Dear all,

We sell battery toys under our own brand and have them made under contract. For next season we want a dart-shooting dinosaur robot: a two-legged tyrannosaurus, for children from five up, that walks, roars, lights its mouth red and fires soft-tipped darts that stick to a window. We expect to sell 100,000 a year, and can pay 4.50 US dollars ex works, with four darts but no cells.

It has to fit our shelf box, so standing with everything facing forward it may be 250 mm long, 100 mm wide and 175 mm high. With cells it should weigh no more than 300 g. It runs on two AA cells (IEC LR6, 3 V), draws 1.3 W on average and plays for three hours on a set. On a smooth floor it should cover a metre in 30 seconds.

A child must be able to load a dart with less than 10 N, aim to either side and hit something a metre away. Arms and aim stay where they are put. A dart is at least 57 mm long and carries no more than 0.08 J.

It is sold in Europe and the United States, so it must pass EN 71, EN 62115 and ASTM F963. In particular: a drop from 850 mm must not free the cells, which are reached only with a tool, and no small piece of the toy may come loose when they are changed. Any limb takes 67 N. Children also lean on things: 50 N down on the launcher and 30 N on its trigger must break nothing. Holding a leg while it walks must do no harm.

The maker is a general toy factory with its own toolroom. It moulds, blow moulds and die casts, sews, paints and prints, and assembles by hand on a line. Around it are the usual suppliers of sheet metal, turned and formed wire parts, rubber, springs, packaging, motors and electronics.

Kind regards,
Product manager

---

**What the brief turns into**

- Weight: 300 g is 2.9 N. A leg that can push 2.9 N can drag the whole toy even at a friction of 1.
- Speed: a metre in 30 s is 33 mm/s.
- Energy: 1.3 W at 3 V is 0.43 A, or 1.3 Ah in three hours. Sagging cells must give more than that; whether alkaline AA cells do so at this drain has to be worked out from their discharge curves.
- Dart: at 37 degrees of elevation, 1 m needs 3.2 m/s. For a 1 g dart that is 5 mJ, far below the 80 mJ limit.
- Abuse: 67 N on a foot, wherever the drive happens to have stopped.

**Walking without falling over**

| Question | Chosen | Rejected, and why |
|---|---|---|
| Gait | Both feet stay down and slide in turn, on one-way rollers | Lifted steps: with 22 mm feet the weight must move 21 mm to each side in turn, or the feet become paddles 42 mm wide |
| Reduction | Crown gear and spur gears, about 60 % efficient | Worm, about 30 %: 2.3 N at the foot, less than 2.9 N |
| Firing | Spring, loaded by the child | A second motor adds 17 g, cost, gears and leads through a turning joint |

The crank shaft lies 11 mm above the hips. Its two pins, of 2.3 mm throw, stand opposite and run in slots in the legs. Each leg swings asin(2.3/11) = 12 degrees each way. Hip to ankle is 42.5 mm, so a foot moves 17.8 mm.

Swinging legs would tip the feet. A flat link in each leg therefore makes a parallelogram with hip and ankle, 14.5 mm wide at mid stroke, and keeps foot and body parallel. Its four joints have 0.7 mm of play in all, or 2.8 degrees of pitch.

Each foot stands on two toothed rollers of 9.4 mm. A pawl on the front one lets it roll forward only, so the foot that is pushed back grips. Without it the feet would only slide to and fro.

**Torque, and a leg held by a child**

One 130-size motor, lying along the rump, gives about 0.7 mN m at 9,000 rpm. The train is 28/8 × (31/10)² × 36/10 = 121 to 1.

- Crank: 0.7 × 121 × 0.6 = 51 mN m at 74 rpm.
- Foot, at the pin's shorter lever: 51/2.3 × 8.7/42.5 = 4.5 N, against 2.9 N.
- Speed: two steps a turn, each less one 2.1 mm roller tooth, give 39 mm/s.

A toothed clutch protects the gears. Its spring presses with 9.9 N on 45 degree teeth that reach to 4.95 mm radius, so it slips near 60 mN m with grease. The output teeth then carry 60/9 = 6.7 N over a shared face of 1.8 mm, about 25 MPa.

At dead centre a push on the foot can't turn the crank, so the clutch is no help. There, 67 N becomes 67 × 42.5/10.8 = 264 N on a crank pin. A 4.8 mm acetal pin, loaded 2 mm from its root, sees 49 MPa. That sets the pin's size, and is why the crank bearings reach out into the body's wall.

**A launcher without wires**

The dart pushes a follower back 15 mm against a spring until a catch rises into the neck ahead of the knob on its tail. The spring then holds 5.6 N. It falls to 0.8 N over the stroke, so it gives (5.6 + 0.8)/2 × 15 = 48 mJ. With the trigger held, the follower can go 1 mm further, to the bulkhead: (5.9 + 0.8)/2 × 16 = 54 mJ. Even if all of it reached the dart, the limit of 80 mJ holds.

The barrel points 37 degrees up. The 15 mm cup then passes the nearest neck spike with 1 mm to spare. The launcher turns 90 degrees each way about an axis square to the barrel, so at full turn the barrel lies level. A dart then falls 113 mm in 0.15 s, and needs 6.6 m/s or 22 mJ to go a metre. Squeezed O-rings hold launcher and arms where they are set.

**Cells, sound and leads**

The cells lie side by side low in the belly, to keep the weight down between the rollers, which stand about 24 mm before and behind the hips. The door hooks in at its rear and has one captive screw at the front: a 1.5 mm neck in a 1.7 mm hole, behind an M2 thread.

A slide switch sits under the tail, a 28 mm speaker at the base of the neck, and an LED behind a red mouth insert. Each unit has a keyed plug on a small board in the chest. Motor and speaker hang behind a 0.75 A resettable fuse. The voice chip is fed ahead of it through 10 ohm, with 100 uF across the chip, to keep motor starts from resetting it: it should keep 2.1 V on half-used cells, and needs 1.8 V. Emptier cells are still to be tried. The switch's leads run in a trough above the cell box, the motor's between pegs on the gearbox. None enters a moving limb.

**What each piece is made of**

At 100,000 a year moulds pay for themselves, and nearly every shape is moulded.

| Pieces | Material | Process |
|---|---|---|
| Shells, legs, feet, cell box, door, gearbox | ABS | injection moulded |
| Mouth insert | clear red PS | injection moulded |
| Crown and output gears, cranks, links, pawls, button, follower | acetal | injection moulded |
| Motor pinion, compound gears, clutch | PA6 | injection moulded |
| Rollers | TPE | injection moulded |
| Darts | PP shaft, TPE cup | cup moulded over the shaft |
| Crank shaft, roller axles | 23MnB4 steel | cold headed |
| Cell contacts | DC01 steel, nickel plated | stamped |
| Springs | spring steel | coiled |
| Board | FR4 | etched and placed |

Body, tail, legs and launcher split on a middle plane, so that armour, bosses and ribs all pull one way. Outer walls have 1.5 degrees of draft and ribs about 0.7. Motor, speaker, switch, LED, plugs, gear pins, O-rings, 31 tapping screws and the door's screw and nut are bought.

**Building it from one side**

The right body half lies on the bench. Board, speaker, LED, insert, cell box, right tail half, switch and the closed gearbox go in from the left, and each unit with a lead is plugged in as it comes. Launcher, left tail half and left body half follow, then the legs, each closed round its foot. A flat on the crank shaft lets the cranks on only in opposite positions. For service the screws come out again, though the gearbox opens only once a crank is pulled off its shaft; the child's parents need only the door.

**Check against the brief**

| Target | Result | Verdict |
|---|---|---|
| 250 × 100 × 175 mm | 225 × 90 × 157 mm, dart loaded | met |
| 300 g | 200 + 46 g of cells = 246 g, estimated | to be tested |
| 1.3 W, 3 h | 1.3 Ah needed at a full 3 V, more as the cells sag | to be tested |
| 1 m in 30 s | 26 s at 39 mm/s, without slip | to be tested |
| Load under 10 N | 5.6 N, plus about 2 N at the catch | to be tested |
| Reach 1 m | 48 mJ in the latched spring, for 5 mJ needed straight ahead and 22 mJ at full turn | to be tested |
| Darts stick to a window | 15 mm suction cup | to be tested |
| Dart 57 mm, 0.08 J | 65 mm, 0.048 J in the latched spring, 0.054 J at the bulkhead | met |
| Aim; arms and aim stay put | 90 degrees each way; O-rings | range met, hold to be tested |
| Cells: tool only, no small piece loose | the door comes off whole; its screw's thread overlaps the hole by 0.15 mm a side | tool met, the screw's hold to be tested |
| 850 mm drop | hooked, ribbed door | to be tested |
| 67 N on a limb | crank pin 49 MPa | to be tested |
| 50 N on launcher, 30 N on trigger | trigger stop 30/3.8 = 8 MPa | to be tested |
| Leg held | clutch slips near 60 mN m | to be tested |
| Roars, lights its mouth red | 28 mm speaker; LED behind the red insert | loudness and brightness to be tested |
| EN 71, EN 62115, ASTM F963 | | to be tested |
| 4.50 dollars | one motor, hand-loaded spring and moulded parts serve it | not costed; parts, moulds and labour must be added up before release |

Weak spots that stay open:

- At dead centre the crank shaft may see 220 to 360 MPa, an estimate. Its bending must be worked out, and the steel's strength specified to suit.
- Only the front roller of each foot grips, so the weight must not settle on the heels. The centre of gravity has yet to be calculated over a whole stroke.
- The two compound gears run nylon on nylon and depend on grease. If they wear in a life run, the second must be moulded in acetal, the output gear that it drives in nylon, and the clutch in acetal, so that no two alike run together there.
- A toy shoved backward loads the pawls. A horn on each should hold to about 45 N, still to be tested; the force of such a shove must be set against it.

design.py (build123d, millimetres) builds the pieces and their assembly, and ends with product, the parts list, where each made piece names the folder of its shop programs. Its other words: bodies: what moves as one, the first standing still; joins: how the copies of a body hold; joints: a tree, each at 0 in the pose drawn; after: joints that move first; holds_by: the pair that keeps a setting, or hand, or load; flexible: thin and springy; stops: copies that meet at the end of a range; loops: pins that close a linkage; couples: gears, screws, belts and cables; followers: pushed along until they touch; rolls: how it runs on the floor; springs: their two ends; cables: drawn only; order: each copy with the way it comes from, and how far; show: about six seconds of the product at work; comes_out: pulls right out; along: threaded on before the wire is fixed; beside: lies by the product; yearly: how many are made in a year; spec: the ratings, loads, sizes and flows of such a product; drives: what moves each axis; tools: tool points with their payload. Part 1 of 4:

FILE: design.py
"""Walking robot tyrannosaurus with a dart launcher on its back, for two AA cells."""
import functools
import math
from bisect import bisect
from itertools import accumulate

from build123d import *


# Side-parted pieces are drawn in the side frame: X toward the tail, Y up, Z out to the toy's left.
SIDE = Plane.XZ.location
LEFT, RIGHT = 1, -1
DRAFT = 1.5  # outer walls, degrees
RIB_DRAFT = 0.7  # ribs, bosses and bores, degrees
WALL = 1.5
RIB = 1.2
PLAY = 0.2  # on the diameter of moulded journals
C = "corner"  # marks a sharp point of an outline


def polar(at, length, degrees):
    return at[0] + length * math.cos(math.radians(degrees)), at[1] + length * math.sin(math.radians(degrees))


def sharp(*points):
    return [(*p, C) for p in points]


# ---------------------------------------------------------------- axes
HIP, KNEE, ANKLE, SHOULDER, ELBOW = (0, 69.5), (0, 46), (2, 27), (-30, 83), (-39.5, 69.5)
TRACK = 31.5  # from the middle to each leg's seam and each foot's centre line
MUZZLE, AIM = (-6, 138.2), 37  # the barrel's mouth, and its angle above level

# ---------------------------------------------------------------- body
# Rows: throat or belly (x, y), crown or back (x, y), half width, fullness below and above.
TRUNK = [(-101.5, 135, -101.5, 140.5, 3.5, 2.5, 2.5), (-100.8, 131, -100.5, 143, 8, 3, 2.8), (-98, 129, -97.5, 146, 11.5, 3.4, 3),
         (-91, 128, -91, 148.5, 13, 3.6, 3), (-81, 127.5, -81, 147.5, 12.8, 3.6, 3), (-73, 122, -72, 148.5, 14, 3.2, 2.8),
         (-65, 117, -60, 149, 15.3, 3, 2.6), (-59, 115, -48, 147.5, 15.8, 2.6, 2.4), (-55, 112.5, -39.5, 141.5, 15.5, 2.3, 2.3),
         (-50.5, 106, -30, 129, 15.3, 2.3, 2.3), (-46, 98, -22, 118.5, 16.3, 2.3, 2.3), (-43.5, 91, -15, 116, 19.5, 2.5, 2.3),
         (-43.5, 80, -6, 112, 22.3, 3, 2.4), (-42, 66, 3, 106, 24.3, 4, 2.5), (-28, 53, 13, 99.5, 25, 4.4, 2.5),
         (-10, 42, 24, 90, 25, 4.4, 2.6), (6, 38.5, 33, 81, 24.3, 4, 2.6), (19, 38.5, 39.5, 75, 22.5, 3.2, 2.6), (25.3, 37.5, 42.2, 71.3, 19.8, 2.7, 2.5),
         (28.7, 38.4, 43.4, 67.8, 15.8, 2.4, 2.4)]
TRUNK_CRESTS = [(-43, 144.5), (-32, 131.5), (-24, 121), (-11, 114.3)]  # skull, neck rings and collar flare here
BROW = [(-85, 139, -85, 144, 10.5, 2.5, 4), (-80, 137, -80, 145.5, 13.7, 2.5, 5), (-74, 133, -74, 149.3, 16.3, 2.2, 7), (-68, 131, -68, 151.3, 17.8, 2.2, 9),
        (-61, 131, -61, 150.3, 17.5, 2.2, 6), (-55, 132, -54, 145, 16.3, 2.2, 4), (-50, 133, -49, 139, 13, 2.2, 3)]
JAW = [(-91, 103.5, -93, 106, 8.5, 4, 6), (-87.5, 102.3, -90.5, 109.5, 10.8, 3.5, 7), (-80, 106, -84, 116, 12.5, 3.2, 7), (-73, 109.5, -77.5, 123, 14.8, 3, 6),
       (-65, 111, -68, 125.5, 16, 2.8, 4), (-58, 115, -60, 125, 15, 2.6, 3), (-53, 119, -55, 124, 10, 2.5, 2.5)]
CREST_REACH, CREST_HIGH, CREST_FULL, TRUNK_ROWS, TAIL_ROWS = 9, 0.5, 0.8, 56, 36
SHELL, GROOVE = 2, 0.8  # wall under the armour plates; depth of the bands between them
NECK_BANDS = [[(-38.5, 143), (-48.5, 132.5), (-49, 127), (-55, 119), (-59, 110), (-55.5, 109), (-51.5, 118), (-45.5, 125.5), (-45, 131.3), (-36, 140.5)],
              [(-28, 129.5), (-40, 119.7), (-41, 114.8), (-45, 111.5), (-55, 106.5), (-52.5, 102.5), (-43.4, 107), (-38, 112), (-36.5, 117.6), (-26, 126)],
              [(-20.5, 119.5), (-28.4, 108.9), (-34.7, 102.7), (-48, 95.5), (-46.5, 91.5), (-32.6, 99.2), (-25, 105.5), (-17.5, 117.5)]]
SPINE_HALF = 3.5  # the bands stop short of the spine
FLANK_BAND = [(-2, 114, C), (-16.4, 99.5, C), (-10, 89.7, C), (-1, 91.2), (9.5, 88.5), (19, 81), (22.8, 72, C), (26.3, 68.8, C), (39.5, 80, C), (35.5, 85, C), (25.3, 77, C),
              (23.2, 80.5), (21.5, 85.5), (15.8, 91, C), (20.5, 98, C), (18, 100, C), (9.5, 91.8, C), (-6.5, 93.7, C), (-10, 100, C), (1.5, 111.5, C)]
BACK_PLATES = [sharp((3, 113), (-10, 100), (-6.5, 93.7), (9.5, 91.8), (21, 103)), sharp((23, 101.5), (15.8, 91), (21.5, 85.5), (23.2, 80.5), (25.3, 77), (39, 87.8))]
SCALE_D, SCALE_HIGH, SCALE_PITCH = 3, 0.3, 3.1  # six-sided pebbles on the two back plates
SNOUT_SIDE = [(-104, 139.5, C), (-98.7, 141.8), (-91.3, 144.1), (-85, 143.3), (-80.5, 141, C), (-79, 135), (-77, 126, C), (-104, 125, C)]
SNOUT_BULGE = [(-98.3, 135.5), (-96, 141), (-89, 142.3), (-82.5, 140), (-81, 135), (-84, 130.8), (-90, 130), (-96, 131.3)]
JAW_MUSCLE = [(-73.5, 114), (-71, 119.5), (-65, 122.5), (-59.5, 121), (-59.5, 116), (-64, 112.5), (-69.5, 111.7)]
EYE_SOCKET = [(-80, 140, C), (-74, 144.6), (-67.7, 148.2), (-60, 145.5), (-53.5, 137.5, C), (-56, 130, C), (-76, 130, C)]
EYE = [(-72.6, 143), (-69.7, 146), (-65.5, 146.3), (-61.3, 142), (-63, 138.7), (-69, 139)]
BODY_DISCS = [((-56, 129.5), 11, 17.3), ((-43.6, 121.6), 6.5, 17.6), ((-33.8, 109), 6.5, 18.3)]  # centre, diameter, height
BODY_SPIKES = [((-89, 146), (-90.3, 152.6), 6.5), ((-83, 145), (-81, 152.6), 6.5), ((-71.5, 147), (-70, 155.5), 10), ((-56.5, 146), (-53, 155.3), 11.5),
               ((-45.5, 142), (-37.7, 151.3), 11), ((-35, 131.5), (-25.2, 138.3), 11), ((-26.5, 119.5), (-18.5, 123), 8.5), ((-5.5, 108), (0.5, 115.5), 8),
               ((27.5, 83.5), (37.2, 88), 9), ((35, 76.3), (41.8, 80.2), 7.5)]
MOUTH = [(-95.5, 133), (-75, 133), (-70.2, 126.8), (-69.6, 122), (-73, 119.5), (-86.5, 107.3), (-92, 112.5), (-96, 120)]
MOUTH_HALF = 8.2
UPPER_TEETH = [((-93.4 + 2.8 * k, 131), -90, 4.8) for k in range(6)]  # root, direction, length
LOWER_TEETH = [((-86.2 + 1.9 * k, 110.4 + 1.95 * k), 135, 4.4) for k in range(6)]
HIP_RECESS = [(-32, 50, C), (-27, 63), (-23, 72.5), (-19, 79.5), (-11.3, 86), (-1, 88.6), (9.5, 86.4), (17, 79.5), (20, 70), (18, 59.5), (14.5, 51, C), (20, 30, C), (-20, 30, C)]
HIP_RIM = [(-22, 72, C), (-19.5, 79.5), (-11.3, 86), (-1, 88.6), (9.5, 86.4), (17, 79.5), (19.3, 70, C), (0, 62, C)]
HIP_FLOOR, HIP_RIM_TOP = 20.3, 25.6
SHOULDER_PAD, ARM_GAP = 22, 0.5  # face on which the arm turns, and how far the chest stays under it
CHEST_FLAT = sharp((-48, 84), (-22, 82), (-21, 56), (-48, 56))  # under the arm's sweep
BELLY_AT, BELLY_SLOPE = (-43, 72), 32  # the flat belly starts under the chest and falls toward the tail
TAIL_ROOT, TAIL_SLOPE = (35.5, 53.5), 26.5
SWIVEL_AT, MOUND_TOP, MOUND_D = 42.5, -16.5, 28  # along and across the barrel

# ---------------------------------------------------------------- tail
TAIL = [(25.5, 39.5, 40.5, 69.5, 15.3, 2.3, 2.3), (33, 35.5, 47, 65, 15.3, 2.3, 2.3), (45, 31.5, 57, 56.5, 14, 2.3, 2.1), (62, 28, 69, 49, 11.8, 2.3, 2.1),
        (80, 28, 82, 45.5, 9.6, 2.2, 2.1), (95, 31.5, 93, 45.5, 7.5, 2.2, 2.1), (109, 38, 105.5, 47.5, 5.6, 2.1, 2.1),
        (119, 45, 116, 50.5, 3.4, 2, 2), (123, 49.3, 121.3, 52.3, 1.7, 2, 2), (123.7, 51, 123, 52.2, 0.7, 2, 2)]
TAIL_BANDS = [[(54.5, 61, C), (54, 50.5), (50.7, 45.3), (41, 39.5), (34, 33, C), (38, 31, C), (44.5, 38), (53, 43), (57.5, 49), (58.5, 59, C)],
              [(72, 51, C), (71, 41.8), (67, 37.4), (60, 33), (53, 27, C), (58, 26, C), (63.5, 31.8), (70, 35.3), (74.6, 40.5), (75.8, 50, C)],
              [(89.5, 48, C), (90, 39), (87, 34.5), (82, 26, C), (86.5, 26, C), (90.3, 33.3), (93.7, 38.2), (93.5, 48, C)]]
TAIL_CRESTS = [(52, 60.7), (69, 49), (87, 45.2)]
TAIL_DISCS = [((45.6, 51.2), 12.5, 18.9), ((64.3, 42.7), 9, 15.1), ((82.6, 38.7), 9, 11.6), ((107.4, 43.3), 6.3, 6.7)]
TAIL_SPIKES = [((45.5, 62), (54.5, 66), 9), ((62, 49.8), (69.6, 56), 9), ((79, 43.5), (84.6, 51.3), 8.5), ((98, 43.8), (101, 50.8), 7), ((112.3, 47.5), (113.7, 52.3), 4.5)]

# ---------------------------------------------------------------- legs, from the seam
THIGH = [(8.3, 53.3, C), (13.8, 60), (16.8, 68.5), (15.3, 76), (9.5, 83), (0.5, 86.8), (-9, 85), (-15.5, 79.5), (-19.8, 71), (-23, 60), (-23.7, 50), (-21.5, 41.5),
         (-17, 38), (-9.5, 39, C), (-5.5, 44.5), (1, 49.7)]
SHIN = [(-14, 42, C), (-12.5, 36), (-8, 28.5), (-4, 22.8), (2, 20.3), (8, 22.8), (10.6, 28.5), (9.8, 34.5), (5.5, 40.5, C), (2.5, 60, C), (-11.7, 60, C)]
EMBLEM = [(-12.6, 59, C), (-11.5, 65), (-7, 71.8), (-1, 74.6, C), (0, 64.8, C), (-6, 63.5), (-10.5, 60)]
THIGH_OUT, THIGH_IN, SHIN_HALF = 11.8, 10.5, 8.8
KNEE_D, ANKLE_D, DISC_OUT = 15.2, 12.2, 11.6
KNEE_DISH_D, KNEE_DISH, KNEE_BAR = 9.4, 0.5, 2.8  # a bar runs from the middle of the dish to its rear rim
HIP_RING_D, HIP_WELL_D = 16, 8.6

# ---------------------------------------------------------------- feet, from the seam above the sole
SOLE_TOP, SOLE = 3.6, 2.2
# Rows: x, half width, height, fullness.
INSTEP = [(-30.5, 7, 13, 3), (-28, 8.8, 17, 3.2), (-24, 9.3, 18.8, 3.2), (-16, 9, 17, 3.4), (-8, 8, 18, 4), (2, 7.3, 19, 5), (12, 7.2, 19.5, 5), (19, 7, 18.5, 4),
          (23, 6.6, 14.5, 3.5), (25, 6.2, 9, 3.5)]
FLANK = [(-29, 9.3, 11, 4), (-26, 10.6, 14.5, 4), (-21, 10.8, 12.5, 4.5), (-14, 10.5, 9, 5), (-8, 9.4, 11, 5), (-3, 8.4, 15, 5), (4, 8.1, 15.5, 5), (10, 8.1, 15, 5), (16, 7.9, 10, 4), (21, 7.5, 5.5, 4)]
HEEL = [(19, 5.8, 9, 3.5), (24, 6.6, 10.3, 3.5), (28, 6.2, 10.3, 3.5), (31.5, 5.6, 7, 4), (33, 5.1, 3, 4)]
MIDDLE_TOE = [(-43.5, 2.6, 3, 4), (-42, 3, 8, 3.5), (-39, 3.5, 13, 3), (-34.5, 3.9, 16.5, 3), (-30.5, 3.8, 15, 3), (-27, 3, 12, 3)]
SIDE_TOE = [(-40, 3, 3, 4), (-38.8, 3.4, 7, 3.5), (-36, 3.8, 11, 3), (-32.5, 4, 13, 3), (-29.5, 3.9, 11, 3), (-26.5, 3, 8, 3)]
TOE_WEB = [(-39, 5, 6, 3), (-36, 7.8, 9.6, 3), (-32, 8.5, 11.7, 3), (-26, 8.5, 12, 3)]
TOE_PITCH, FOOT_RIBS, ANKLE_CUP = 6.2, (9.5, 13), 8
SPUR = [(-0.6, 10.5, 22.6, 6.9), (12, 10.8, 22.2, 6.5), (18, 11, 20.6, 5.8), (19.3, 11.2, 19.4, 4.6), (24.3, 13.6, 17, 1.3), (24.8, 14.2, 16.4, 0.7)]  # height, front, back, half width

# ---------------------------------------------------------------- arms, from the shoulder pad
FOREARM = [(-36, 72.5, C), (-41.3, 73.3, C), (-47.3, 80), (-52.8, 83.4), (-57.9, 84.8), (-61.5, 82.1), (-63.8, 76), (-63.3, 70.5), (-62, 67.8, C), (-60.5, 68.3, C), (-60, 72.5), (-58.5, 76.3, C),
           (-55.5, 76.5), (-49.6, 72), (-44, 67.5), (-38, 66.5, C)]
UPPER_ARM = [(-37, 82.5), (-41.5, 77), (-42.5, 70.5), (-37, 66.8), (-31.5, 71), (-27, 78)]
ARM_MUSCLE = [(-43.5, 72), (-48, 78.5), (-53, 81.3), (-55, 78.3), (-50, 74.3), (-46, 70.8)]
KNUCKLE = [(-56, 83), (-59.5, 82.7), (-61.8, 78.5), (-59, 78.3), (-56.3, 79.5)]
ARM_ROOM = sharp((-33, 81), (-37, 80), (-40, 77), (-41.5, 71.3), (-48.3, 78.6), (-53.5, 81.7), (-58, 82.8), (-60, 80), (-59, 78), (-55, 78), (-48.6, 73.3), (-42.5, 68.5), (-38, 68), (-33.5, 71.5), (-30, 77))
SHOULDER_D, ELBOW_D, ARM_THICK, DOME_HIGH = 18, 9.5, 7.5, 9

# ---------------------------------------------------------------- launcher: X from the muzzle rearward, Y up from the bore
BARREL = [(0, 0), (5.8, 0.1), (6.6, 0.8), (6.8, 3), (8.3, 3.3), (8.8, 5.5), (10.2, 6.5), (10.6, 9), (10.6, 19), (11.2, 19.4), (11.2, 21), (9, 22.3), (9, 28), (0, 28)]
BREECH = [(24.5, 9.8, 2.2), (26, 12, 2.2), (29, 13, 2.3), (42, 13.4, 2.5), (53, 13.2, 2.6), (56.5, 12, 2.6), (59, 9.5, 2.6), (60.3, 6, 2.6), (60.7, 2.5, 2.6)]  # x, half size, fullness
SIGHT = [(8, 8, C), (8.8, 13), (10.8, 15), (13, 14.4), (15.3, 14.8), (17.3, 14), (18.5, 8, C)]
SIGHT_FOOT = [(7, 8, C), (7.8, 11.8), (10, 12.8), (16.5, 12.8), (18.3, 11.8), (18.8, 8, C)]
BARREL_PLATE = sharp((7.8, -1), (11.5, 3.5), (15.2, -1), (11.5, -5.5))
BREECH_BOSS = (46, -0.5)
BREECH_SEAMS = [sharp((29.5, -15), (30.4, -15), (30.4, 8), (32.4, 10), (32.4, 15), (31.5, 15), (31.5, 10.4), (29.5, 8.4)),
                sharp((35.4, 5.5), (42, 5.5), (44, 9), (53, 9), (53, 9.8), (43.5, 9.8), (41.5, 6.3), (36.2, 6.3), (36.2, 15), (35.4, 15)),
                sharp((54.3, -15), (55.2, -15), (55.2, 15), (54.3, 15))]
BREECH_PIPS, PIP_D, PIP_TOP = [(33, 2.4), (35.3, 1.6), (35, -2.6)], 1.2, 13.6
CAP_GROOVES = (-7, -3.3, 3.3, 7)
BUTTON_AT = 36.5

# ---------------------------------------------------------------- screws: 2.3 mm tapping screws in 1.8 mm pilots
SCREW_D, PILOT_D, CLEAR_D, WELL_D, BOSS_D, TUBE_D = 2.3, 1.8, 2.6, 4.8, 4.8, 6.9
SPIGOT, SEAT = 1.5, 2.8  # a boss stands so far into the other half; the screw's head bears so far from the seam
WASHER_HEAD_D = 7.5
BODY_SCREWS = [((-93, 138.7), 9), ((-74, 117.3), 11), ((-38.5, 129), 10), ((0.5, 99.5), 15)]  # place, depth of the pilot
DIMPLE_D, DIMPLE_FLOORS = 4, (12.2, 13.6)  # the right half echoes the wells in snout and jaw
RUMP_SCREWS = [((19.5, 45), 10)]  # from the right side: shuts the seam on tail and cell box
TAIL_SCREWS = [((37, 43.7), 10), ((93, 40.4), 4.5)]
LAUNCHER_SCREWS = [((14.5, 8.5), 3.8), ((48, 0.5), 10)]
LEG_SCREWS = [(KNEE, 10), ((-10.5, 75.5), 9.5)]  # from the inner side
SOLE_SCREWS, SOLE_SEAT = (-33, 8.5), -0.1
ARM_SCREW, ARM_SEAT = (-37.5, 76), 6

# ---------------------------------------------------------------- pins that line up the seams between the screws
SEAM_PIN_D, SEAM_PIN_L, SEAM_PLAY, SEAM_BOSS_D = 1.6, 2, 0.1, 3.6
BODY_PINS = [(-40.4, 88), (-58, 117.9), (-63.2, 147.3), (-9, 110), (35.5, 74.5)]
TAIL_PINS = [(57.8, 52), (72, 31.2), (106.8, 40.5)]

# ---------------------------------------------------------------- walking gear
CRANK_RISE, THROW = 11, 2.3  # the crank shaft stands over the hips and swings each leg 12 degrees each way
CRANK = (HIP[0], HIP[1] + CRANK_RISE)
SWING = math.degrees(math.asin(THROW / CRANK_RISE))
LINK_OFFSET = (-14, -10)  # the link's pivots lie so far from hip and ankle: a parallelogram, 14.5 wide at mid stroke
LINK_TOP, LINK_FOOT = ((x + LINK_OFFSET[0], y + LINK_OFFSET[1]) for x, y in (HIP, ANKLE))
LINK = [(-15.9, 58.9, C), (-13, 50), (-9.8, 41), (-5.6, 32.3), (-3.4, 26), (-4.6, 21.2), (-8, 18.8), (-12, 18.8, C),  # bowed back into the shin, and broadest in the bow
        (-12, 15.2, C), (-6, 14.2), (-0.3, 17.6), (2.4, 25.5), (-0.3, 34), (-5.2, 42), (-8.4, 49), (-11.9, 60.4, C)]
LINK_THICK, LINK_ROOT_D, LINK_POST_D, LINK_EYE_D, LINK_PEG_D, LINK_PLAY = 3.6, 6.8, 4.4, 7.6, 3, 0.15
LINK_TIP_D, LINK_TIP, LINK_LEAD = 2.4, 2.5, 0.5  # the post's taper and the eye's chamfer find each other from 1.5 apart
LINK_WAY, LINK_GUIDE, LINK_SLOT = LINK_THICK / 2 + 0.3, 49, -9  # half the gap that it runs in; height of its guide ribs; front of its slot in the foot
LINK_FENCES = ((-1, -12, 12), (1, -8, 4))  # keep the eye on its arc about the hip while the leg is fitted: inside or outside, from and to what angle
HIP_THRUST_D, HIP_POST_D, HIP_NECK_D, HIP_STEP, HIP_END, HIP_PAD = 10, 7, 5.2, 28.5, 36.2, 3
ANKLE_PIN_D, CHEEK_IN, CHEEK_OUT, CHEEK_R = 5, 3.5, 5.2, 4.8
ROLLERS, ROLLER_D, ROLLER_W, ROLLER_TEETH, ROLLER_TOOTH = (-24, 24.5), 9.4, 4.2, 14, 0.9
AXLE_D, AXLE_L, AXLE_KNURL, FORK_IN, FORK_OUT = 2, 8, 3, 2.3, 3.5
FORK_MID = (FORK_IN + FORK_OUT) / 2
SOLE_RIBS, SOLE_RIB_AT, SOLE_RIB_HIGH, SOLE_WEB = (-29, 5), 4.8, 5, 9.5
PAWL_AT, PAWL_PEG_D, PAWL_TOUCH, ROLLER_PHASE = (-17.5, 9.8), 2.2, 69, 76
PAWL_STOP = (-21, 11.6)  # a web over the pawl, so that it can't fall over when the toy is upended
PAWL_HORN, PAWL_DROP = 4.6, 5  # the pawl's horn stands so high behind that web, and meets it when the tip has sunk so many degrees
TOE_ROOM = [(-38, 1.6, 6, 3), (-36.5, 7, 8, 3), (-33, 8.5, 10, 4), (-30, 8.3, 10, 4), (-26, 8.4, 10, 4), (-20, 9.1, 9, 4), (-14, 8.8, 7, 4.5), (-9, 7.6, 6, 4.5)]

# ---------------------------------------------------------------- gearbox
MODULE, SHIFT, BACKLASH, SPREAD = 0.5, 0.3, 0.06, 0.05  # 20 degree teeth; centres opened by SPREAD
Z_MOTOR, Z_CROWN, Z_PINION, Z_WHEEL, Z_OUTPUT = 8, 28, 10, 31, 36
RATIO = Z_CROWN / Z_MOTOR * (Z_WHEEL / Z_PINION) ** 2 * Z_OUTPUT / Z_PINION  # 121 to 1
OUTPUT_WAY, IDLER_WAY, MOTOR_WAY = -42, 72, -29.5
PIN_A = polar(CRANK, MODULE * (Z_PINION + Z_OUTPUT) / 2 + SPREAD, OUTPUT_WAY)  # crown gear and second compound gear
PIN_B = polar(PIN_A, MODULE * (Z_PINION + Z_WHEEL) / 2 + SPREAD, IDLER_WAY)  # first compound gear
PIN_D, PIN_L, PIN_CHAMFER, GEAR_BORE = 2, 20, 0.2, 2.12
WHEEL_FACE, GEAR_HIGH = 2.2, 5
CROWN_BACK, CROWN_ROOT, CROWN_TIP, CROWN_R = -4.4, -2.9, -1.75, (6.6, 8)
GEAR_1, GEAR_2, OUTPUT_AT, OUTPUT_FACE = 0.4, 3.1, 6.3, 2.2  # where each wheel begins across the box
GATES, GATE_WELL_D, GATE_WELL, WHEEL_GATE_R, OUTPUT_GATE_R = 3, 2.4, 0.3, 4.4, 6.4  # the wheels' pin gates break off in wells of the web
CLUTCH_D, CLUTCH_THICK, CLUTCH_HUB_D, CLUTCH_HUB, CLUTCH_TOOTH, CLUTCH_TEETH = 11.5, 1.7, 6.5, 2.5, 0.5, 6
CLUTCH_END_PLAY = 0.4  # the teeth stop so far short of each end of their grooves, and drop in when gear and clutch run off centre
CASE_IN, CASE_WALL, BEARING_D, BEARING_OUT = 10.5, 1.2, 10.6, 18.6  # the crank's bearings reach into the body's wall
MOTOR_FACE, CRADLE_END, PINION_AT, PINION_L = 12.5, 26, 3.4, 4.6  # from the crown gear's axis; from the motor's face
CRADLE_ARM, MOTOR_STOP = 35, (-7, -2, 3)  # an arm of each half reaches behind the motor: end of its side wall; the stop's edges across and its tip
CASE_LUGS = [polar(CRANK, 13.9, 165), polar(polar(PIN_A, 15.5, MOTOR_WAY), 11.3, MOTOR_WAY + 90), polar(polar(PIN_A, 22.5, MOTOR_WAY), 11.3, MOTOR_WAY - 90)]
LUG_SEAT = 2
CASE_STUBS, STUB_TOP, STUB_SEAT = [polar(CRANK, 9, 199), (12, 74.5)], 16.9, 18.2  # the body halves screw to these, behind the thighs
SHAFT_D, SHAFT_L, SHAFT_FLAT, KNURL_GRIP = 4, 37, 1.5, 0.03  # one flat from end to end sets the cranks opposite and drives from the clutch
JOURNAL_D, CRANK_D, CRANK_PIN_D, CRANK_PIN_CORE, CRANK_FILLET = 7, 10.2, 4.8, 1.6, 0.35  # shaft and pins bear 67 N on a foot at dead centre
CRANK_IN, CRANK_SHOULDER, CRANK_FACE, CRANK_PIN_END = OUTPUT_AT + OUTPUT_FACE + CLUTCH_THICK + CLUTCH_HUB, BEARING_OUT + 0.2, 20.6, 24.3
CLUTCH_SPRING = dict(wire=0.7, outer=5.6, active_coils=12, free_length=24.7, fitted_length=OUTPUT_AT + CRANK_IN)

# ---------------------------------------------------------------- cell box for two AA cells (IEC LR6), along the belly
BAY_FRONT, BAY_L, BAY_HALF, BAY_RIM, BAY_FLOOR, BAY_WALL = 5.8, 54.2, 14.8, 1.4, 16.3, 1.2
BAY_REAR = BAY_FRONT + BAY_L
CELL_D, CELL_L, CELL_PITCH, CELL_AXIS = 14.3, 50.3, 14.7, 8.9
EARS, EAR_AT, EAR_THICK, EAR_HALF = (24, 40), 2.3, 1.3, 18.2
DOOR_SCREW, DOOR_TAB_HALF, DOOR_NOSE, DOOR_LUG_HALF = 2.4, 4, 5.2, 3.3
DOOR_TAB, DOOR_RIB, DOOR_RIB_HIGH = 3.5, 1.1, 4  # a long tab and a rib between the cells keep the door hooked when the toy is dropped
CAPTIVE_D, CAPTIVE_L, CAPTIVE_NECK_D, CAPTIVE_NECK, DOOR_HOLE_D = 2, 8, 1.5, 5, 1.7  # the door's screw: its M2 thread is driven once through the door, and stays behind it
NUT_FLATS, NUT_HIGH, NUT_AT = 4, 1.6, 5.6  # ISO 4032 M2
CONTACT_THICK, CONTACT_W, CONTACT_H, CONTACT_CORNER = 0.3, 10, 13, 0.5
TAG_W, TAG_L, TAG_SLOT = 3.2, 4.5, 0.8
LIP, LIP_LOW = 1.15, 8  # the lips over the contacts' edges stay lower than the 1 mm nub of a cell
CELL_SPRING = dict(wire=0.4, outer=4.6, active_coils=3.5, free_length=6.3, fitted_length=BAY_L - CELL_L - 2 * CONTACT_THICK)

# ---------------------------------------------------------------- light, sound and switch
INSERT = sharp((-95.2, 129.7), (-78, 129.5), (-75, 127), (-76.2, 123.2), (-88.2, 110.2), (-87.2, 109.2), (-74.9, 122.4), (-73.3, 127.4), (-77.5, 130.9), (-95.2, 131.1))
INSERT_EYES, INSERT_EYE_D, INSERT_PIN_D = [(-85, 132.6), (-72.8, 124), (-82.8, 111.5)], 4.4, 2.2
LED_AT, LED_WAY = (-68.3, 130.3), 200
SPEAKER_AT, SPEAKER_WAY = (-28.5, 102.5), 132  # across the base of the neck
SOUND_AT, SOUND_WAY, SOUND_SLOTS, SOUND_PITCH = (-44.4, 95), 118, 6, 3  # slots in the throat
SWITCH_AT, SWITCH_WAY = (46.6, 37.4), -107
BOARD_AT, BOARD_WAY, BOARD_SEAT = (-17, 94), 42, 13.5  # in the chest, where a finger reaches its plugs until the left half goes on
BOARD_L, BOARD_W, BOARD_THICK, BOARD_HOLE = 24, 19, 1, (-1.4, 1.3)
BOARD_OUTLINE = [(-BOARD_L / 2, -BOARD_W / 2), (BOARD_L / 2, -BOARD_W / 2), (BOARD_L / 2, BOARD_W / 2 - 3), (BOARD_L / 2 - 2, BOARD_W / 2), (-BOARD_L / 2, BOARD_W / 2)]
BOARD_RESTS, BOARD_REST_D = [(-8.2, 3.4), (8, -0.7), (-7, -BOARD_W / 2), (7, -BOARD_W / 2)], 3  # those at its edge keep it from turning
# Two-way keyed connectors to the sizes of JST PH and Molex PicoBlade (aside: the housing's middle from its pins)
POWER = dict(pitch=2, length=5.9, width=4.5, high=6, mated=8, aside=-0.55, pin=0.6, tail=3.4, hole=0.75)
SIGNAL = dict(pitch=1.25, length=4.25, width=3.2, high=4.2, mated=5.7, aside=0.45, pin=0.3, tail=2.3, hole=0.5)
SOCKETS = {"cells": (POWER, (-8.2, 6.5)), "switch": (POWER, (-8.2, 0.7)), "motor": (POWER, (8.2, -5.8)), "speaker": (SIGNAL, (-1, 6)), "lamp": (SIGNAL, (9, 5.6))}

# ---------------------------------------------------------------- joints of tail, arms and launcher
ROOT_HOLE, ROOT_FLANGE, ROOT_WALL = (14.6, 13.4), (1, 2.5), 1.3  # half depth and half width of the opening, and what the flange adds to each
ROOT_KEY_HALF, ROOT_KEY_TOP = 2, 14.6  # keeps the tail from twisting
SHOULDER_PEG_D, SHOULDER_WALL, ARM_PLATE, ARM_WALL = 5, 1.6, 1.3, 1.3
ARM_STOP_R, ARM_STOP_W, ARM_STOP_ARC, ARM_RANGE = 5.4, 2, (55, 95), (-60, 30)
RING_CORD, RING_GAP = 1.5, 1.2  # greased O-rings squeezed by a fifth keep arms and launcher where they are set
SWIVEL_D, FLANGE_D, FLANGE_AT, FLANGE, LUG_REACH, LUG_HALF = 9, 13, SHELL + 0.15, 2, 8.2, 2
RING_GROOVE, BEAD_D, BEAD, SADDLE = 1.9, 10, 0.6, 1.6  # the swivel's ring lies under the flange, and a saddle in each body half closes on it
RING_AT, SWIVEL_END = FLANGE_AT + FLANGE + RING_GROOVE / 2, FLANGE_AT + FLANGE + RING_GROOVE + BEAD

# ---------------------------------------------------------------- darts, and what throws them
DART_L, CUP_D, CUP_STEM_D, CUP_L, CUP_DEEP, CUP_LIP = 65, 15, 5.5, 11, 2.8, 0.5
DART_D, DART_RIB, DART_RIB_END, DART_NECK_D, KNOB_D, KNOB_L = 5.4, 1.3, 52, 2.6, 4, 5
DART_HEAD_D, DART_HEAD_AT, BARB_D = 2.8, 5.3, 3.4
BUTTON_THICK, BUTTON_TOP, BUTTON_TRAVEL, BUTTON_HEAD_D, BUTTON_HEAD = 3.4, 18.4, 2, 4.4, 1.2
LOADED = BUTTON_AT + BUTTON_THICK / 2 + KNOB_L - DART_L  # the cup's rim, ahead of the muzzle
CATCH_HALF, CATCH_LOW, CATCH_TOP, CATCH_SEAT = 4, -4.5, 6.5, -10.5
STROKE, MUZZLE_WALL, CHANNEL_R, BULKHEAD = 15, 3.5, 4.85, 32.4
FOLLOWER_AT, FOLLOWER_FLANGE, FOLLOWER_D, FOLLOWER_BORE, KNOB_HOLE = MUZZLE_WALL + STROKE, 2.5, 7.4, 5.7, 4.4
FUNNEL_D, FUNNEL_L = 5.8, 0.8  # behind the follower's lip: leads the knob's square shoulder through as the dart leaves
FOLLOWER_FLAT = CHANNEL_R - 0.55  # keeps the gate's stub off the channel
LAUNCH_SPRING = dict(wire=0.6, outer=9, active_coils=7, free_length=29, fitted_length=BULKHEAD - FOLLOWER_AT - FOLLOWER_FLANGE)
BUTTON_SPRING = dict(wire=0.3, outer=3.2, active_coils=6, free_length=9, fitted_length=CATCH_LOW - CATCH_SEAT)
LOOSE_DARTS = [((83.5, 17.5), 93), ((99, 20), 102), ((115.5, 24), 112)]  # cup on the floor, heading of the shaft

# ---------------------------------------------------------------- bought units, to their catalogue sizes
MOTOR_D, MOTOR_FLATS, MOTOR_L, MOTOR_CAP, MOTOR_TABS, MOTOR_TAB_AT = 20.1, 15.1, 25, 5, 3, 6.6  # size 130
MOTOR_SHAFT_D, MOTOR_SHAFT_L, MOTOR_BOSS_D, MOTOR_BOSS_H = 2, 9, 6.1, 1.6
SPEAKER_D, SPEAKER_H, SPEAKER_RIM, SPEAKER_RIM_H, SPEAKER_TRAY, SPEAKER_FLOOR, SPEAKER_CUP = 28, 5, 2, 0.6, 2.6, 22, 13.5
SWITCH_L, SWITCH_W, SWITCH_H, SWITCH_LEVER, SWITCH_TRAVEL, SWITCH_PITCH = 8.5, 3.7, 3.5, 5, 2, 2.5

# ---------------------------------------------------------------- leads of 28 AWG
LEAD_D, LEAD_BEND = 0.8, 2.6
OVER_MOTOR, OVER_CASE = MOTOR_D / 2 + 0.7, CASE_IN + CASE_WALL + 0.6  # the motor's leads run along its left side, then across the gearbox
TROUGH, TROUGH_RIBS, TROUGH_TOP = 20.2, (32.5, 44, 55), 12.2  # the switch's leads lie between the cell box and these ribs, under the gearbox
LEAD_CLIPS, CLIP_D, CLIP_GAP, CLIP_HIGH = [((24.6, 68), 129), ((10, 86), 140)], 2, 1.8, 2.5  # pairs of pegs on the gearbox hold the motor's leads: place, way of the leads


# ---------------------------------------------------------------- shaping helpers
BASE = (Align.CENTER, Align.CENTER, Align.MIN)


def tan(degrees):
    return math.tan(math.radians(degrees))


def evenly(rows, count):
    """Rows at even steps, on curves that pass through the given ones and never overshoot them."""
    steps = [max(math.dist(a[:2], b[:2]), math.dist(a[2:4], b[2:4]), abs(a[4] - b[4])) for a, b in zip(rows, rows[1:])]
    rates = [[(v - u) / h for u, v in zip(a, b)] for a, b, h in zip(rows, rows[1:], steps)]
    slopes = [rates[0], *([2 * p * q / (p + q) if p * q > 0 else 0 for p, q in zip(a, b)] for a, b in zip(rates, rates[1:])), rates[-1]]
    out = []
    for i in range(count):
        s, k = i * sum(steps) / (count - 1), 0
        while k < len(steps) - 1 and s > steps[k]:
            s, k = s - steps[k], k + 1
        t, h = s / steps[k], steps[k]
        out.append([(1 + 2 * t) * (1 - t) ** 2 * a + t * (1 - t) ** 2 * h * p + t * t * (3 - 2 * t) * b + t * t * (t - 1) * h * q
                    for a, b, p, q in zip(rows[k], rows[k + 1], slopes[k], slopes[k + 1])])
    return out


def arch(row, lean, sink, skew):
    """Points at even steps on one section, from its first foot over the crown to its second; skew tilts the section."""
    a, b, high = Vector(*row[:2]), Vector(*row[2:4]), row[4] + sink
    half, way, fine = (b - a).length / 2, (b - a).normalized(), []
    for k in range(201):
        c, s = math.cos(k * math.pi / 200), math.sin(k * math.pi / 200) if 0 < k < 200 else 0
        power = 2 / (row[5] if c > 0 else row[-1])
        across = (half - min(lean * high, half / 2) * s**power) * math.copysign(abs(c) ** power, -c)
        fine.append((a + b) / 2 + way * across + Vector(0, 0, high * s**power - sink) + skew * high * s**power)
    run = [0, *accumulate((q - p).length for p, q in zip(fine, fine[1:]))]
    spots = [(bisect(run, s := run[-1] * k / 14) - 1, s) for k in range(1, 14)]
    points = [fine[0], *(fine[i] + (fine[i + 1] - fine[i]) * ((s - run[i]) / (run[i + 1] - run[i])) for i, s in spots), fine[-1]]
    return points, [(way * lean + (Vector(0, 0, 1) + skew) * up).normalized() * (run[-1] / 14) for up in (1, -1)]


def sculpt(rows, inset=0, count=20, ends=(0, 0), sink=0.5, crests=()):
    """A smooth half body on the XY plane, lofted through arches. A row is one foot (x, y), the other foot (x, y), the height,
    and how full the arch is at each foot (2: an ellipse, 6: nearly square). inset gives the body so far inside; ends leaves rows off;
    near a crest, a point of the back, the arches grow broad shoulders."""
    rows, wires = evenly(rows, count), []
    for k in range(ends[0], count - ends[1]):
        row, before, after = list(rows[k]), rows[max(k - 1, 0)], rows[min(k + 1, count - 1)]
        way = (Vector(*row[2:4]) - Vector(*row[:2])).normalized()
        moves = [Vector(after[i] - before[i], after[i + 1] - before[i + 1]) for i in (0, 2)]
        steep = [min(m.length / max(m.cross(way).length, 1e-6), 2.5) for m in moves]
        row[:4] = *tuple(Vector(*row[:2]) + way * inset * steep[0])[:2], *tuple(Vector(*row[2:4]) - way * inset * steep[1])[:2]
        row[4] -= inset * min(math.hypot(1, 2 * (after[4] - before[4]) / (moves[0] + moves[1]).cross(way).length), 2.5)
        swell = max([0, *(1 - (math.dist(row[2:4], crest) / CREST_REACH) ** 2 for crest in crests)]) ** 2
        row[4], row[-1] = row[4] + CREST_HIGH * swell, row[-1] + CREST_FULL * swell
        onward = (moves[0] + moves[1] - way * (moves[0] + moves[1]).dot(way)).normalized()
        points, tangents = arch(row, tan(DRAFT + 0.5) * max(steep), sink, onward * tan(1) * ((k == ends[0]) - (k == count - ends[1] - 1)))
        wires.append(Wire([Edge.make_spline(points, tangents, parameters=list(range(15)), scale=False), Edge.make_line(points[-1], points[0])]))
    return Solid.make_loft(wires)


def contour(points, z=0, inset=0):
    """A closed outline through points, smooth except at corners, drawn in by inset."""
    flat = [Vector(p[0], p[1], z) for p in points]
    turn = math.copysign(1, sum(a.cross(b).Z for a, b in zip(flat, flat[1:] + flat[:1])))
    normals = [Vector(0, 0, turn).cross(b - a).normalized() for a, b in zip(flat, flat[1:] + flat[:1])]
    moved = [p + (m + n) * (inset / (1 + m.dot(n)) if q[-1] == C else inset / (m + n).length)
             for p, q, m, n in zip(flat, points, normals[-1:] + normals, normals)]
    count, corners = len(flat), [k for k, p in enumerate(points) if p[-1] == C]
    steps = lambda ks: [0, *accumulate((flat[a % count] - flat[b % count]).length for a, b in zip(ks, ks[1:]))]
    if not corners:
        return Wire([Edge.make_spline(moved, periodic=True, parameters=steps(range(count + 1)))])
    runs = [range(a, b + 1) for a, b in zip(corners, corners[1:] + [corners[0] + count])]
    return Wire([Edge.make_line(*(moved[k % count] for k in ks)) if len(ks) == 2
                 else Edge.make_spline([moved[k % count] for k in ks], parameters=steps(ks)) for ks in runs])


def pad(points, *levels, ruled=True):
    """A solid through one outline at several (z, inset) levels."""
    return Solid.make_loft([contour(points, z, inset) for z, inset in levels], ruled)


def prism(points, z0, z1, draft=RIB_DRAFT, inset=0):
    """An outline at z0, carried to z1 and narrowing on the way."""
    return pad(points, (z0, inset), (z1, inset + abs(z1 - z0) * tan(draft)))


def block(x0, y0, x1, y1, z0, z1, draft=RIB_DRAFT):
    return prism(sharp((x0, y0), (x1, y0), (x1, y1), (x0, y1)), z0, z1, draft)


def lathe(profile, plane=Plane.XY):
    """A round solid from (radius, height) points, about the plane's normal."""
    outline = Wire.make_polygon([(r, 0, z) for r, z in profile])
    return plane.location * Solid.revolve(Face(outline), 360, Axis.Z)


def turned(at, *steps):
    """A solid about Z at a point, from (diameter, z) steps."""
    return lathe([(0, steps[0][1]), *((d / 2, z) for d, z in steps), (0, steps[-1][1])], Plane((*at, 0)))


def post(at, d, z0, z1, draft=RIB_DRAFT):
    """A round post of diameter d at z0, narrowing toward z1 (or widening, with a negative draft)."""
    return turned(at, (d, z0), (d - 2 * abs(z1 - z0) * tan(draft), z1))


def lying(a, b):
    """The plane at a whose normal points to b, both in the parting plane."""
    return Plane((*a, 0), x_dir=(0, 0, -1), z_dir=(b[0] - a[0], b[1] - a[1], 0))


def spike(root, tip, d):
    """A horn in the parting plane: d across at its root, with a rounded point."""
    length, r = math.dist(root, tip), d / 2
    side = Edge.make_three_point_arc((r, 0, 0), (r * 0.62 + 0.35, 0, length / 2), (0.75, 0, length - 0.5))
    point = Edge.make_three_point_arc((0.75, 0, length - 0.5), (0.45, 0, length - 0.13), (0, 0, length))
    outline = Wire([Edge.make_line((0, 0, 0), (r, 0, 0)), side, point, Edge.make_line((0, 0, length), (0, 0, 0))])
    return lying(root, tip).location * Solid.revolve(Face(outline), 360, Axis.Z)


def hollow(root, tip, d):
    """The core of a horn, open to the room under its root."""
    return lathe([(0, -3), (d / 2 - 1.9, -3), (d / 2 - 2.1, 0), (0.8, math.dist(root, tip) * 0.45), (0, math.dist(root, tip) * 0.5)], lying(root, tip))


def below(z=0):
    """All that lies under a parting plane."""
    return Solid.make_box(600, 600, 100, Plane((-300, -300, z - 100)))


def handed(part, side):
    return part if side == LEFT else part.mirror(Plane.XY)


# ---------------------------------------------------------------- outer forms
BELLY = Location((*BELLY_AT, 0), -BELLY_SLOPE)  # X along the belly, Y into the body
ROOT = Location((*TAIL_ROOT, 0), -TAIL_SLOPE)  # X into the tail
GUN = Location((*MUZZLE, 0), -AIM)


def disc(at, d, top, foot):
    """A round stud with a broken edge."""
    return turned(at, (d + 2 * (top - foot) * tan(3), foot), (d, top - 0.5), (d - 1, top))


def stud(at, d, top, foot):
    """A round stud that flares into the skin."""
    return turned(at, (1.24 * d + 2 * (top - foot) * tan(1), foot), (1.24 * d, top - 0.4 * d), (d, top - 0.4), (d - 0.8, top))


def upright(x, y):
    """The plane whose normal runs up Y from a point of the parting."""
    return lying((x, y), (x, y + 1))


def under_belly(depth=0):
    return BELLY * block(-20, -40, 61 + depth, depth, -2, 40, -DRAFT)


def behind_root(x):
    return ROOT * block(x, -40, x + 30, 40, -2, 40, -RIB_DRAFT)


def tooth(root, way, length):
    outline = sharp(polar(root, 1.9, way + 90), polar(polar(root, length, way), 0.4, way + 90), polar(polar(root, length, way), 0.4, way - 90), polar(root, 1.9, way - 90))
    crest = sharp(polar(root, 1.2, way + 90), polar(polar(root, length - 1.2, way), 0.25, way + 90), polar(polar(root, length - 1.2, way), 0.25, way - 90), polar(root, 1.2, way - 90))
    return Solid.make_loft([contour(outline, MOUTH_HALF - 0.5), contour(crest, MOUTH_HALF + 2)], True)


@functools.cache
def trunk():
    return sculpt(TRUNK, count=TRUNK_ROWS, crests=TRUNK_CRESTS)


def mound():
    """The dome on which the launcher turns."""
    r = MOUND_D / 2
    side = Edge.make_three_point_arc((r, 0, -8), (r - 2.5, 0, -2.4), (FLANGE_D / 2, 0, -0.12))
    outline = Wire([side, *Wire.make_polygon([(FLANGE_D / 2, 0, -0.12), (0, 0, 0), (0, 0, -12), (r - 1, 0, -12), (r, 0, -8)], close=False).edges()])
    return GUN * upright(SWIVEL_AT, MOUND_TOP).location * Solid.revolve(Face(outline), 360, Axis.Z)


def scales():
    """Low pebbles in staggered rows round the back, clear of mound, horns and screw well. They rise from the skin along the pull."""
    face, plates, out = max(trunk().faces(), key=lambda f: f.area), [Face(contour(plate, 0, 1.7)) for plate in BACK_PLATES], []
    swivel = GUN * Pos(SWIVEL_AT, MOUND_TOP - 4)
    taken = [(swivel.position, MOUND_D / 2 + 1), *((Vector(*root), d / 2 + 2) for root, _, d in BODY_SPIKES)]
    for row in range(1, 11):
        for k in range(-13, 9):
            axis = swivel * Pos((k + row % 2 / 2) * SCALE_PITCH, -24) * Rot(row * 6.2 + 2, 0, 0)
            point, normal = max(face.find_intersection_points(Axis(axis.position, axis.y_axis.direction)), key=lambda hit: hit[0].dot(axis.y_axis.direction))
            spot = point.X, point.Y
            if any(p.is_inside(spot) for p in plates) and all((point - at).length > r for at, r in taken) and math.dist(spot, BODY_SCREWS[-1][0]) > WELL_D / 2 + 1.7:
                rims = [Plane(point + Vector(0, 0, rise / normal.Z), x_dir=normal.cross(Axis.Z.direction), z_dir=normal) * Wire.make_polygon([polar((0, 0), d / 2, 60 * i + 30) for i in range(6)])
                        for d, rise in ((SCALE_D, -0.17), (SCALE_D - 0.7, min(SCALE_HIGH, 0.6 * normal.Z)))]
                out.append(Solid.make_loft(rims, True))
    return out


@functools.cache
def body_skin():
    core = sculpt(TRUNK, GROOVE, 44, ends=(1, 0), sink=1)
    bands = [prism(sharp(*band), SPINE_HALF, 30, -2) for band in NECK_BANDS] + [prism(FLANK_BAND, 2, 30, -1), prism(SNOUT_SIDE, 9, 20, -3)]
    with BuildPart() as skin:
        add(trunk())
        add([band - core for band in bands], mode=Mode.SUBTRACT)
        add(sculpt(BROW, sink=0.8) - (prism(EYE_SOCKET, 9, 22, -3) - sculpt(BROW, 1, sink=1)))
        add(sculpt(JAW, sink=0.7))
        add(pad(SNOUT_BULGE, (7, 0), (11, 0.2), (12.8, 1.2), (13.7, 3.2), ruled=False))
        add(pad(EYE, (12, 0), (16.6, 0.2), (17.1, 1)))
        add([stud(at, d, top, 10) for at, d, top in BODY_DISCS])
        add(pad(JAW_MUSCLE, (7, 0), (13, 0.3), (15.5, 1.4), (16.7, 3.4), ruled=False))
        add([spike(*horn) for horn in BODY_SPIKES] + [tooth(*each) for each in UPPER_TEETH + LOWER_TEETH])
        add(prism(CHEST_FLAT, SHOULDER_PAD - ARM_GAP, 30, -10), mode=Mode.SUBTRACT)
        add(pad(HIP_RIM, (14, -2.3), (HIP_RIM_TOP - 0.6, -1.9), (HIP_RIM_TOP, -1.3)))
        add(post(SHOULDER, SHOULDER_D - 1, 12, SHOULDER_PAD, DRAFT))
        add(mound())
        add(prism(HIP_RECESS, HIP_FLOOR, 30, -DRAFT), mode=Mode.SUBTRACT)
        add(post(SHOULDER, SHOULDER_D + 1, SHOULDER_PAD, 30, -10), mode=Mode.SUBTRACT)
        add([under_belly(), behind_root(0), below()], mode=Mode.SUBTRACT)
    return skin.part


@functools.cache
def tail_skin():
    core = sculpt(TAIL, GROOVE, 30, ends=(0, 4), sink=1)
    with BuildPart() as skin:
        add(sculpt(TAIL, count=TAIL_ROWS, crests=TAIL_CRESTS))
        add([prism(band, 2, 20, -2) - core for band in TAIL_BANDS], mode=Mode.SUBTRACT)
        add([stud(at, d, top, -0.3) for at, d, top in TAIL_DISCS])
        add([spike(*horn) for horn in TAIL_SPIKES])
        add([ROOT * block(-30, -40, 0.2, 40, -2, 40, -RIB_DRAFT), below()], mode=Mode.SUBTRACT)
    return skin.part


def leg_form(high, outer, inset=0):
    """Thigh, shin and the two joint discs of one leg half, from the seam up; inset gives the room inside."""
    foot, top = -1 if inset else 0, high - inset
    levels = [(foot, 0, 0), (3.5, 0.5, 0), (top - 0.7, 3.2, 0.13), (top, 4.3, 0.15)] if outer else [(foot, 0, 0), (top - 1, 0.4, 0), (top, 1.3, 0)]
    thigh = lambda fall: [(x, y - fall * max(y - HIP[1], 0), *kind) for x, y, *kind in THIGH]  # the bevel is broadest over the hip
    shin_top, disc_top = SHIN_HALF - inset, DISC_OUT - inset
    with BuildPart() as form:
        add(Solid.make_loft([contour(thigh(fall), z, inset + bevel) for z, bevel, fall in levels], True))
        add(pad(SHIN, (foot, inset), (shin_top - 1.2, inset + 0.3), (shin_top, inset + 1.4)))
        add(disc(KNEE, KNEE_D - 0.8 - 2 * inset, disc_top + 0.4 if outer else top - 0.3, foot))
        add(disc(ANKLE, ANKLE_D - 0.6 - 2 * inset, disc_top, foot))
    return form.part


@functools.cache
def outer_leg_skin():
    with BuildPart() as skin:
        add(leg_form(THIGH_OUT, True))
        add(turned(HIP, (HIP_RING_D, THIGH_OUT - 0.5), (HIP_RING_D - 1.5, THIGH_OUT + 0.8)))
        add(pad(EMBLEM, (THIGH_OUT - 0.6, -0.5), (THIGH_OUT + 1.4, 0.2)))
        add(turned(HIP, (HIP_WELL_D + 3.4, THIGH_OUT), (HIP_WELL_D + 2, THIGH_OUT + 1.7)))
    return skin.part


def lengthwise(rows, y=0, inset=0, **how):
    """A body that is symmetric about a line along X, from rows of x, half width, height and fullness."""
    return sculpt([(x, y - half, x, y + half, high, n) for x, half, high, n in rows], inset, **how)


def spur(levels, inset=0):
    """The heel's block and point, with cut corners."""
    outline = lambda x0, x1, y: sharp((x0, -y), (x1 - y / 4, -y), (x1, -y * 3 / 4), (x1, y * 3 / 4), (x1 - y / 4, y), (x0, y))
    return Solid.make_loft([contour(outline(x0 + inset, x1 - inset, half - inset), z - inset / 2) for z, x0, x1, half in levels], True)


@functools.cache
def foot_skin():
    ankle = Plane((ANKLE[0], 0, ANKLE[1] - SOLE_TOP), z_dir=(0, 1, 0))
    with BuildPart() as skin:
        add(lengthwise(INSTEP))
        add(lengthwise(FLANK, sink=0.7))
        add(lengthwise(HEEL, count=12, sink=0.9))
        add([lengthwise(SIDE_TOE, y, count=12, sink=1.1) for y in (-TOE_PITCH, TOE_PITCH)])
        add(lengthwise(MIDDLE_TOE, count=12, sink=1.3))
        add(lengthwise(TOE_WEB, count=8, sink=1.5))
        add([block(x - 0.9, -8.6, x + 0.9, 8.6, -0.4, 6.5, 3) for x in FOOT_RIBS])
        add(spur(SPUR))
        add(lathe([(0, -15), (ANKLE_CUP, -15), (ANKLE_CUP, 15), (0, 15)], ankle), mode=Mode.SUBTRACT)
        add(below(), mode=Mode.SUBTRACT)
    return skin.part

@functools.cache
def arm_skin():
    r = SHOULDER_D / 2
    with BuildPart() as skin:
        with BuildSketch(Plane((*SHOULDER, 0), x_dir=(1, 0, 0), z_dir=(0, -1, 0))):  # shoulder dome with two rings
            with BuildLine():
                Polyline((r - 3.5, DOME_HIGH - 0.6), (r - 4.3, DOME_HIGH - 0.5), (r - 4.6, DOME_HIGH + 0.3), (r - 6, DOME_HIGH + 0.4), (r - 6.3, DOME_HIGH + 1),
                         (0, DOME_HIGH + 1), (0, 0), (r, 0), (r - 0.15, 3.5))
                ThreePointArc((r - 0.15, 3.5), (r - 1.2, 6.5), (r - 3.5, DOME_HIGH - 0.6))
            make_face()
        revolve(axis=Axis((*SHOULDER, 0), (0, 0, 1)))
        add(pad(UPPER_ARM, (0, 0), (ARM_THICK - 1.5, 0.3), (ARM_THICK + 0.4, 1.5)))
        add(pad(FOREARM, (0, 0), (ARM_THICK - 1, 0.2), (ARM_THICK, 0.6)))
        add([pad(bump, (ARM_THICK - 0.3, 0), (ARM_THICK + 0.9, 0.7)) for bump in (ARM_MUSCLE, KNUCKLE)])
        add(disc(ELBOW, ELBOW_D - 0.8, DOME_HIGH + 0.3, 0))
        add(disc(ELBOW, ELBOW_D - 4, DOME_HIGH + 1, DOME_HIGH - 1))
    return skin.part


def breech(inset=0, **how):
    return lengthwise([(x, half, half, n) for x, half, n in BREECH], 0, inset, count=26, **how)


@functools.cache
def launcher_skin():
    core = breech(0.45, ends=(1, 2), sink=1)
    seams = [prism(seam, -2, 16, -1) for seam in BREECH_SEAMS] + [block(56.2, y - 0.4, 62, y + 0.4, -2, 16, -1) for y in CAP_GROOVES]
    with BuildPart() as skin:
        add(breech())
        add([seam - core for seam in seams], mode=Mode.SUBTRACT)
        add(lathe(BARREL, lying((0, 0), (1, 0))))
        add(pad(SIGHT_FOOT, (-1, 0), (3.8, 0.2), (4.8, 1)))
        add(pad(SIGHT, (-0.8, 0), (2, 0.2), (2.8, 0.9)))
        add(pad(BARREL_PLATE, (8, 0), (10.9, 0.3)))
        add(turned(BREECH_BOSS, (15, 9), (13.5, 13.5), (10.5, 14.8)))
        add([turned(at, (PIP_D + 0.6, PIP_TOP - 1.2), (PIP_D, PIP_TOP - 0.2), (PIP_D - 0.5, PIP_TOP)) for at in BREECH_PIPS])
        add(lathe([(0, -SWIVEL_END - 0.1), (BEAD_D / 2 - 0.3, -SWIVEL_END), (BEAD_D / 2, 0.3 - SWIVEL_END), (BEAD_D / 2, BEAD - SWIVEL_END), (SWIVEL_D / 2, BEAD - SWIVEL_END),
                   (SWIVEL_D / 2, -FLANGE_AT - FLANGE), (FLANGE_D / 2 - 0.3, 0.04 - FLANGE_AT - FLANGE), (FLANGE_D / 2, 0.3 - FLANGE_AT - FLANGE), (FLANGE_D / 2, -FLANGE_AT - 0.5),
                   (FLANGE_D / 2 - 0.5, -FLANGE_AT - 0.04), (SWIVEL_D / 2, -FLANGE_AT), (SWIVEL_D / 2, 0.02), (6.1, 0.02), (6.5, 0.3), (6, 2), (7, 5), (0, 5)], upright(SWIVEL_AT, MOUND_TOP)))
        add(block(SWIVEL_AT - LUG_REACH, MOUND_TOP - FLANGE_AT - FLANGE + 0.15, SWIVEL_AT - 5, MOUND_TOP - FLANGE_AT - 0.15, -1, LUG_HALF, 0))  # swivel stop
        add(below(), mode=Mode.SUBTRACT)
    return skin.part


# ---------------------------------------------------------------- screwed seams
def screw_column(at, well):
    """What a half keeps round a screw: a tube for the well, or a boss for the thread."""
    return post(at, TUBE_D if well else BOSS_D, -2, 30, -RIB_DRAFT)


def screw_well(at):
    return turned(at, (BOSS_D + 0.2, -1), (BOSS_D + 0.2, SPIGOT), (CLEAR_D, SPIGOT), (CLEAR_D, SEAT), (WELL_D, SEAT), (WELL_D + 54 * tan(RIB_DRAFT), SEAT + 27))


def pilot(at, mouth, end):
    """A cored hole for a tapping screw, with a lead-in."""
    way = math.copysign(1, end - mouth)
    return turned(at, (CLEAR_D, mouth - way), (CLEAR_D - 0.2, mouth), (PILOT_D, mouth + 0.4 * way), (PILOT_D - 2 * abs(end - mouth) * tan(0.55), end))


def screwed(half, screws, wells):
    """A half with its wells, or with the spigots and pilots that meet them."""
    with BuildPart() as part:
        add(half)
        if wells:
            add([screw_well(at) for at, _ in screws], mode=Mode.SUBTRACT)
        else:
            add([turned(at, (BOSS_D - 0.7, -SPIGOT), (BOSS_D - 0.1, 0.3 - SPIGOT), (BOSS_D - 0.1, 0.5)) for at, _ in screws])
            add([pilot(at, -SPIGOT, depth) for at, depth in screws], mode=Mode.SUBTRACT)
    return part.part


def pinned(half, pins, sockets):
    """A half with the pins that line up its seam, or with their sockets."""
    bore = SEAM_PIN_D + SEAM_PLAY
    with BuildPart() as part:
        add(half)
        if sockets:
            add([turned(at, (bore + 1.2, -0.3), (bore, 0.3), (bore, SEAM_PIN_L + 0.4)) for at in pins], mode=Mode.SUBTRACT)
        else:
            add([turned(at, (SEAM_PIN_D - 0.6, -SEAM_PIN_L), (SEAM_PIN_D, 0.6 - SEAM_PIN_L), (SEAM_PIN_D, 0.5)) for at in pins])
    return part.part


def arc_slot(centre, radius, start, end, width, z0, z1):
    with BuildSketch(Plane.XY.offset(z0)) as slot:
        with BuildLine():
            path = CenterArc(centre, radius, start, end - start)
        SlotArc(path, width)
    return Solid.extrude(slot.sketch.face(), (0, 0, z1 - z0))


def root_arch(grow, x0, x1, sink=1.2):
    """The section of the tail's spigot, grown all round, between two stations."""
    return ROOT * lengthwise([(x, ROOT_HOLE[0] + grow, ROOT_HOLE[1] + grow, 2.5) for x in (x0, x1)], count=2, sink=sink)


def root_flange():
    """Lies behind the body's rear wall. Its rim slopes, to lead the wall into the groove."""
    deep, wide = (half + more for half, more in zip(ROOT_HOLE, ROOT_FLANGE))
    return ROOT * (lengthwise([(x, deep + more, wide + more, 2.5) for x, more in ((-SHELL - 2, 0.2), (-SHELL, -0.2))], count=2, sink=1) & block(-SHELL - 1.6, -20, -SHELL - 0.2, 20, -2, 20))


MOTOR = lying(polar(PIN_A, MOTOR_FACE, MOTOR_WAY), PIN_A)
LAMP = lying(LED_AT, polar(LED_AT, 1, LED_WAY))
SPEAKER = lying(SPEAKER_AT, polar(SPEAKER_AT, 1, SPEAKER_WAY))
ALONG_MOTOR = Location((*PIN_A, 0), MOTOR_WAY)
BOARD = Location((*BOARD_AT, -BOARD_SEAT), BOARD_WAY)
BOARD_SCREW = tuple((BOARD * Pos(*BOARD_HOLE)).position)[:2]
SWITCH = Location((*SWITCH_AT, 0), SWITCH_WAY + 90)  # X along the lever's travel, Y into the tail


# ---------------------------------------------------------------- body halves
def saddle():
    """A rib across the mound that closes on the swivel's ring. It opens out at the seam, where it would pinch the ring.."""
    r = SWIVEL_D / 2 + RING_GAP
    with BuildPart() as rib:
        add(block(SWIVEL_AT - MOUND_D / 2, MOUND_TOP - RING_AT - SADDLE / 2, SWIVEL_AT + MOUND_D / 2, MOUND_TOP - RING_AT + SADDLE / 2 - 0.1, -2, 24, -0.55))
        with BuildSketch(Plane((SWIVEL_AT, MOUND_TOP - RING_AT, 0), x_dir=(1, 0, 0), z_dir=(0, -1, 0))):
            Circle(r)
            Polygon((-r - 1.8, -3), (r + 1.8, -3), (r - 0.7, 2.5), (0.7 - r, 2.5), align=None)
        extrude(amount=SADDLE, both=True, mode=Mode.SUBTRACT)
    return rib.part
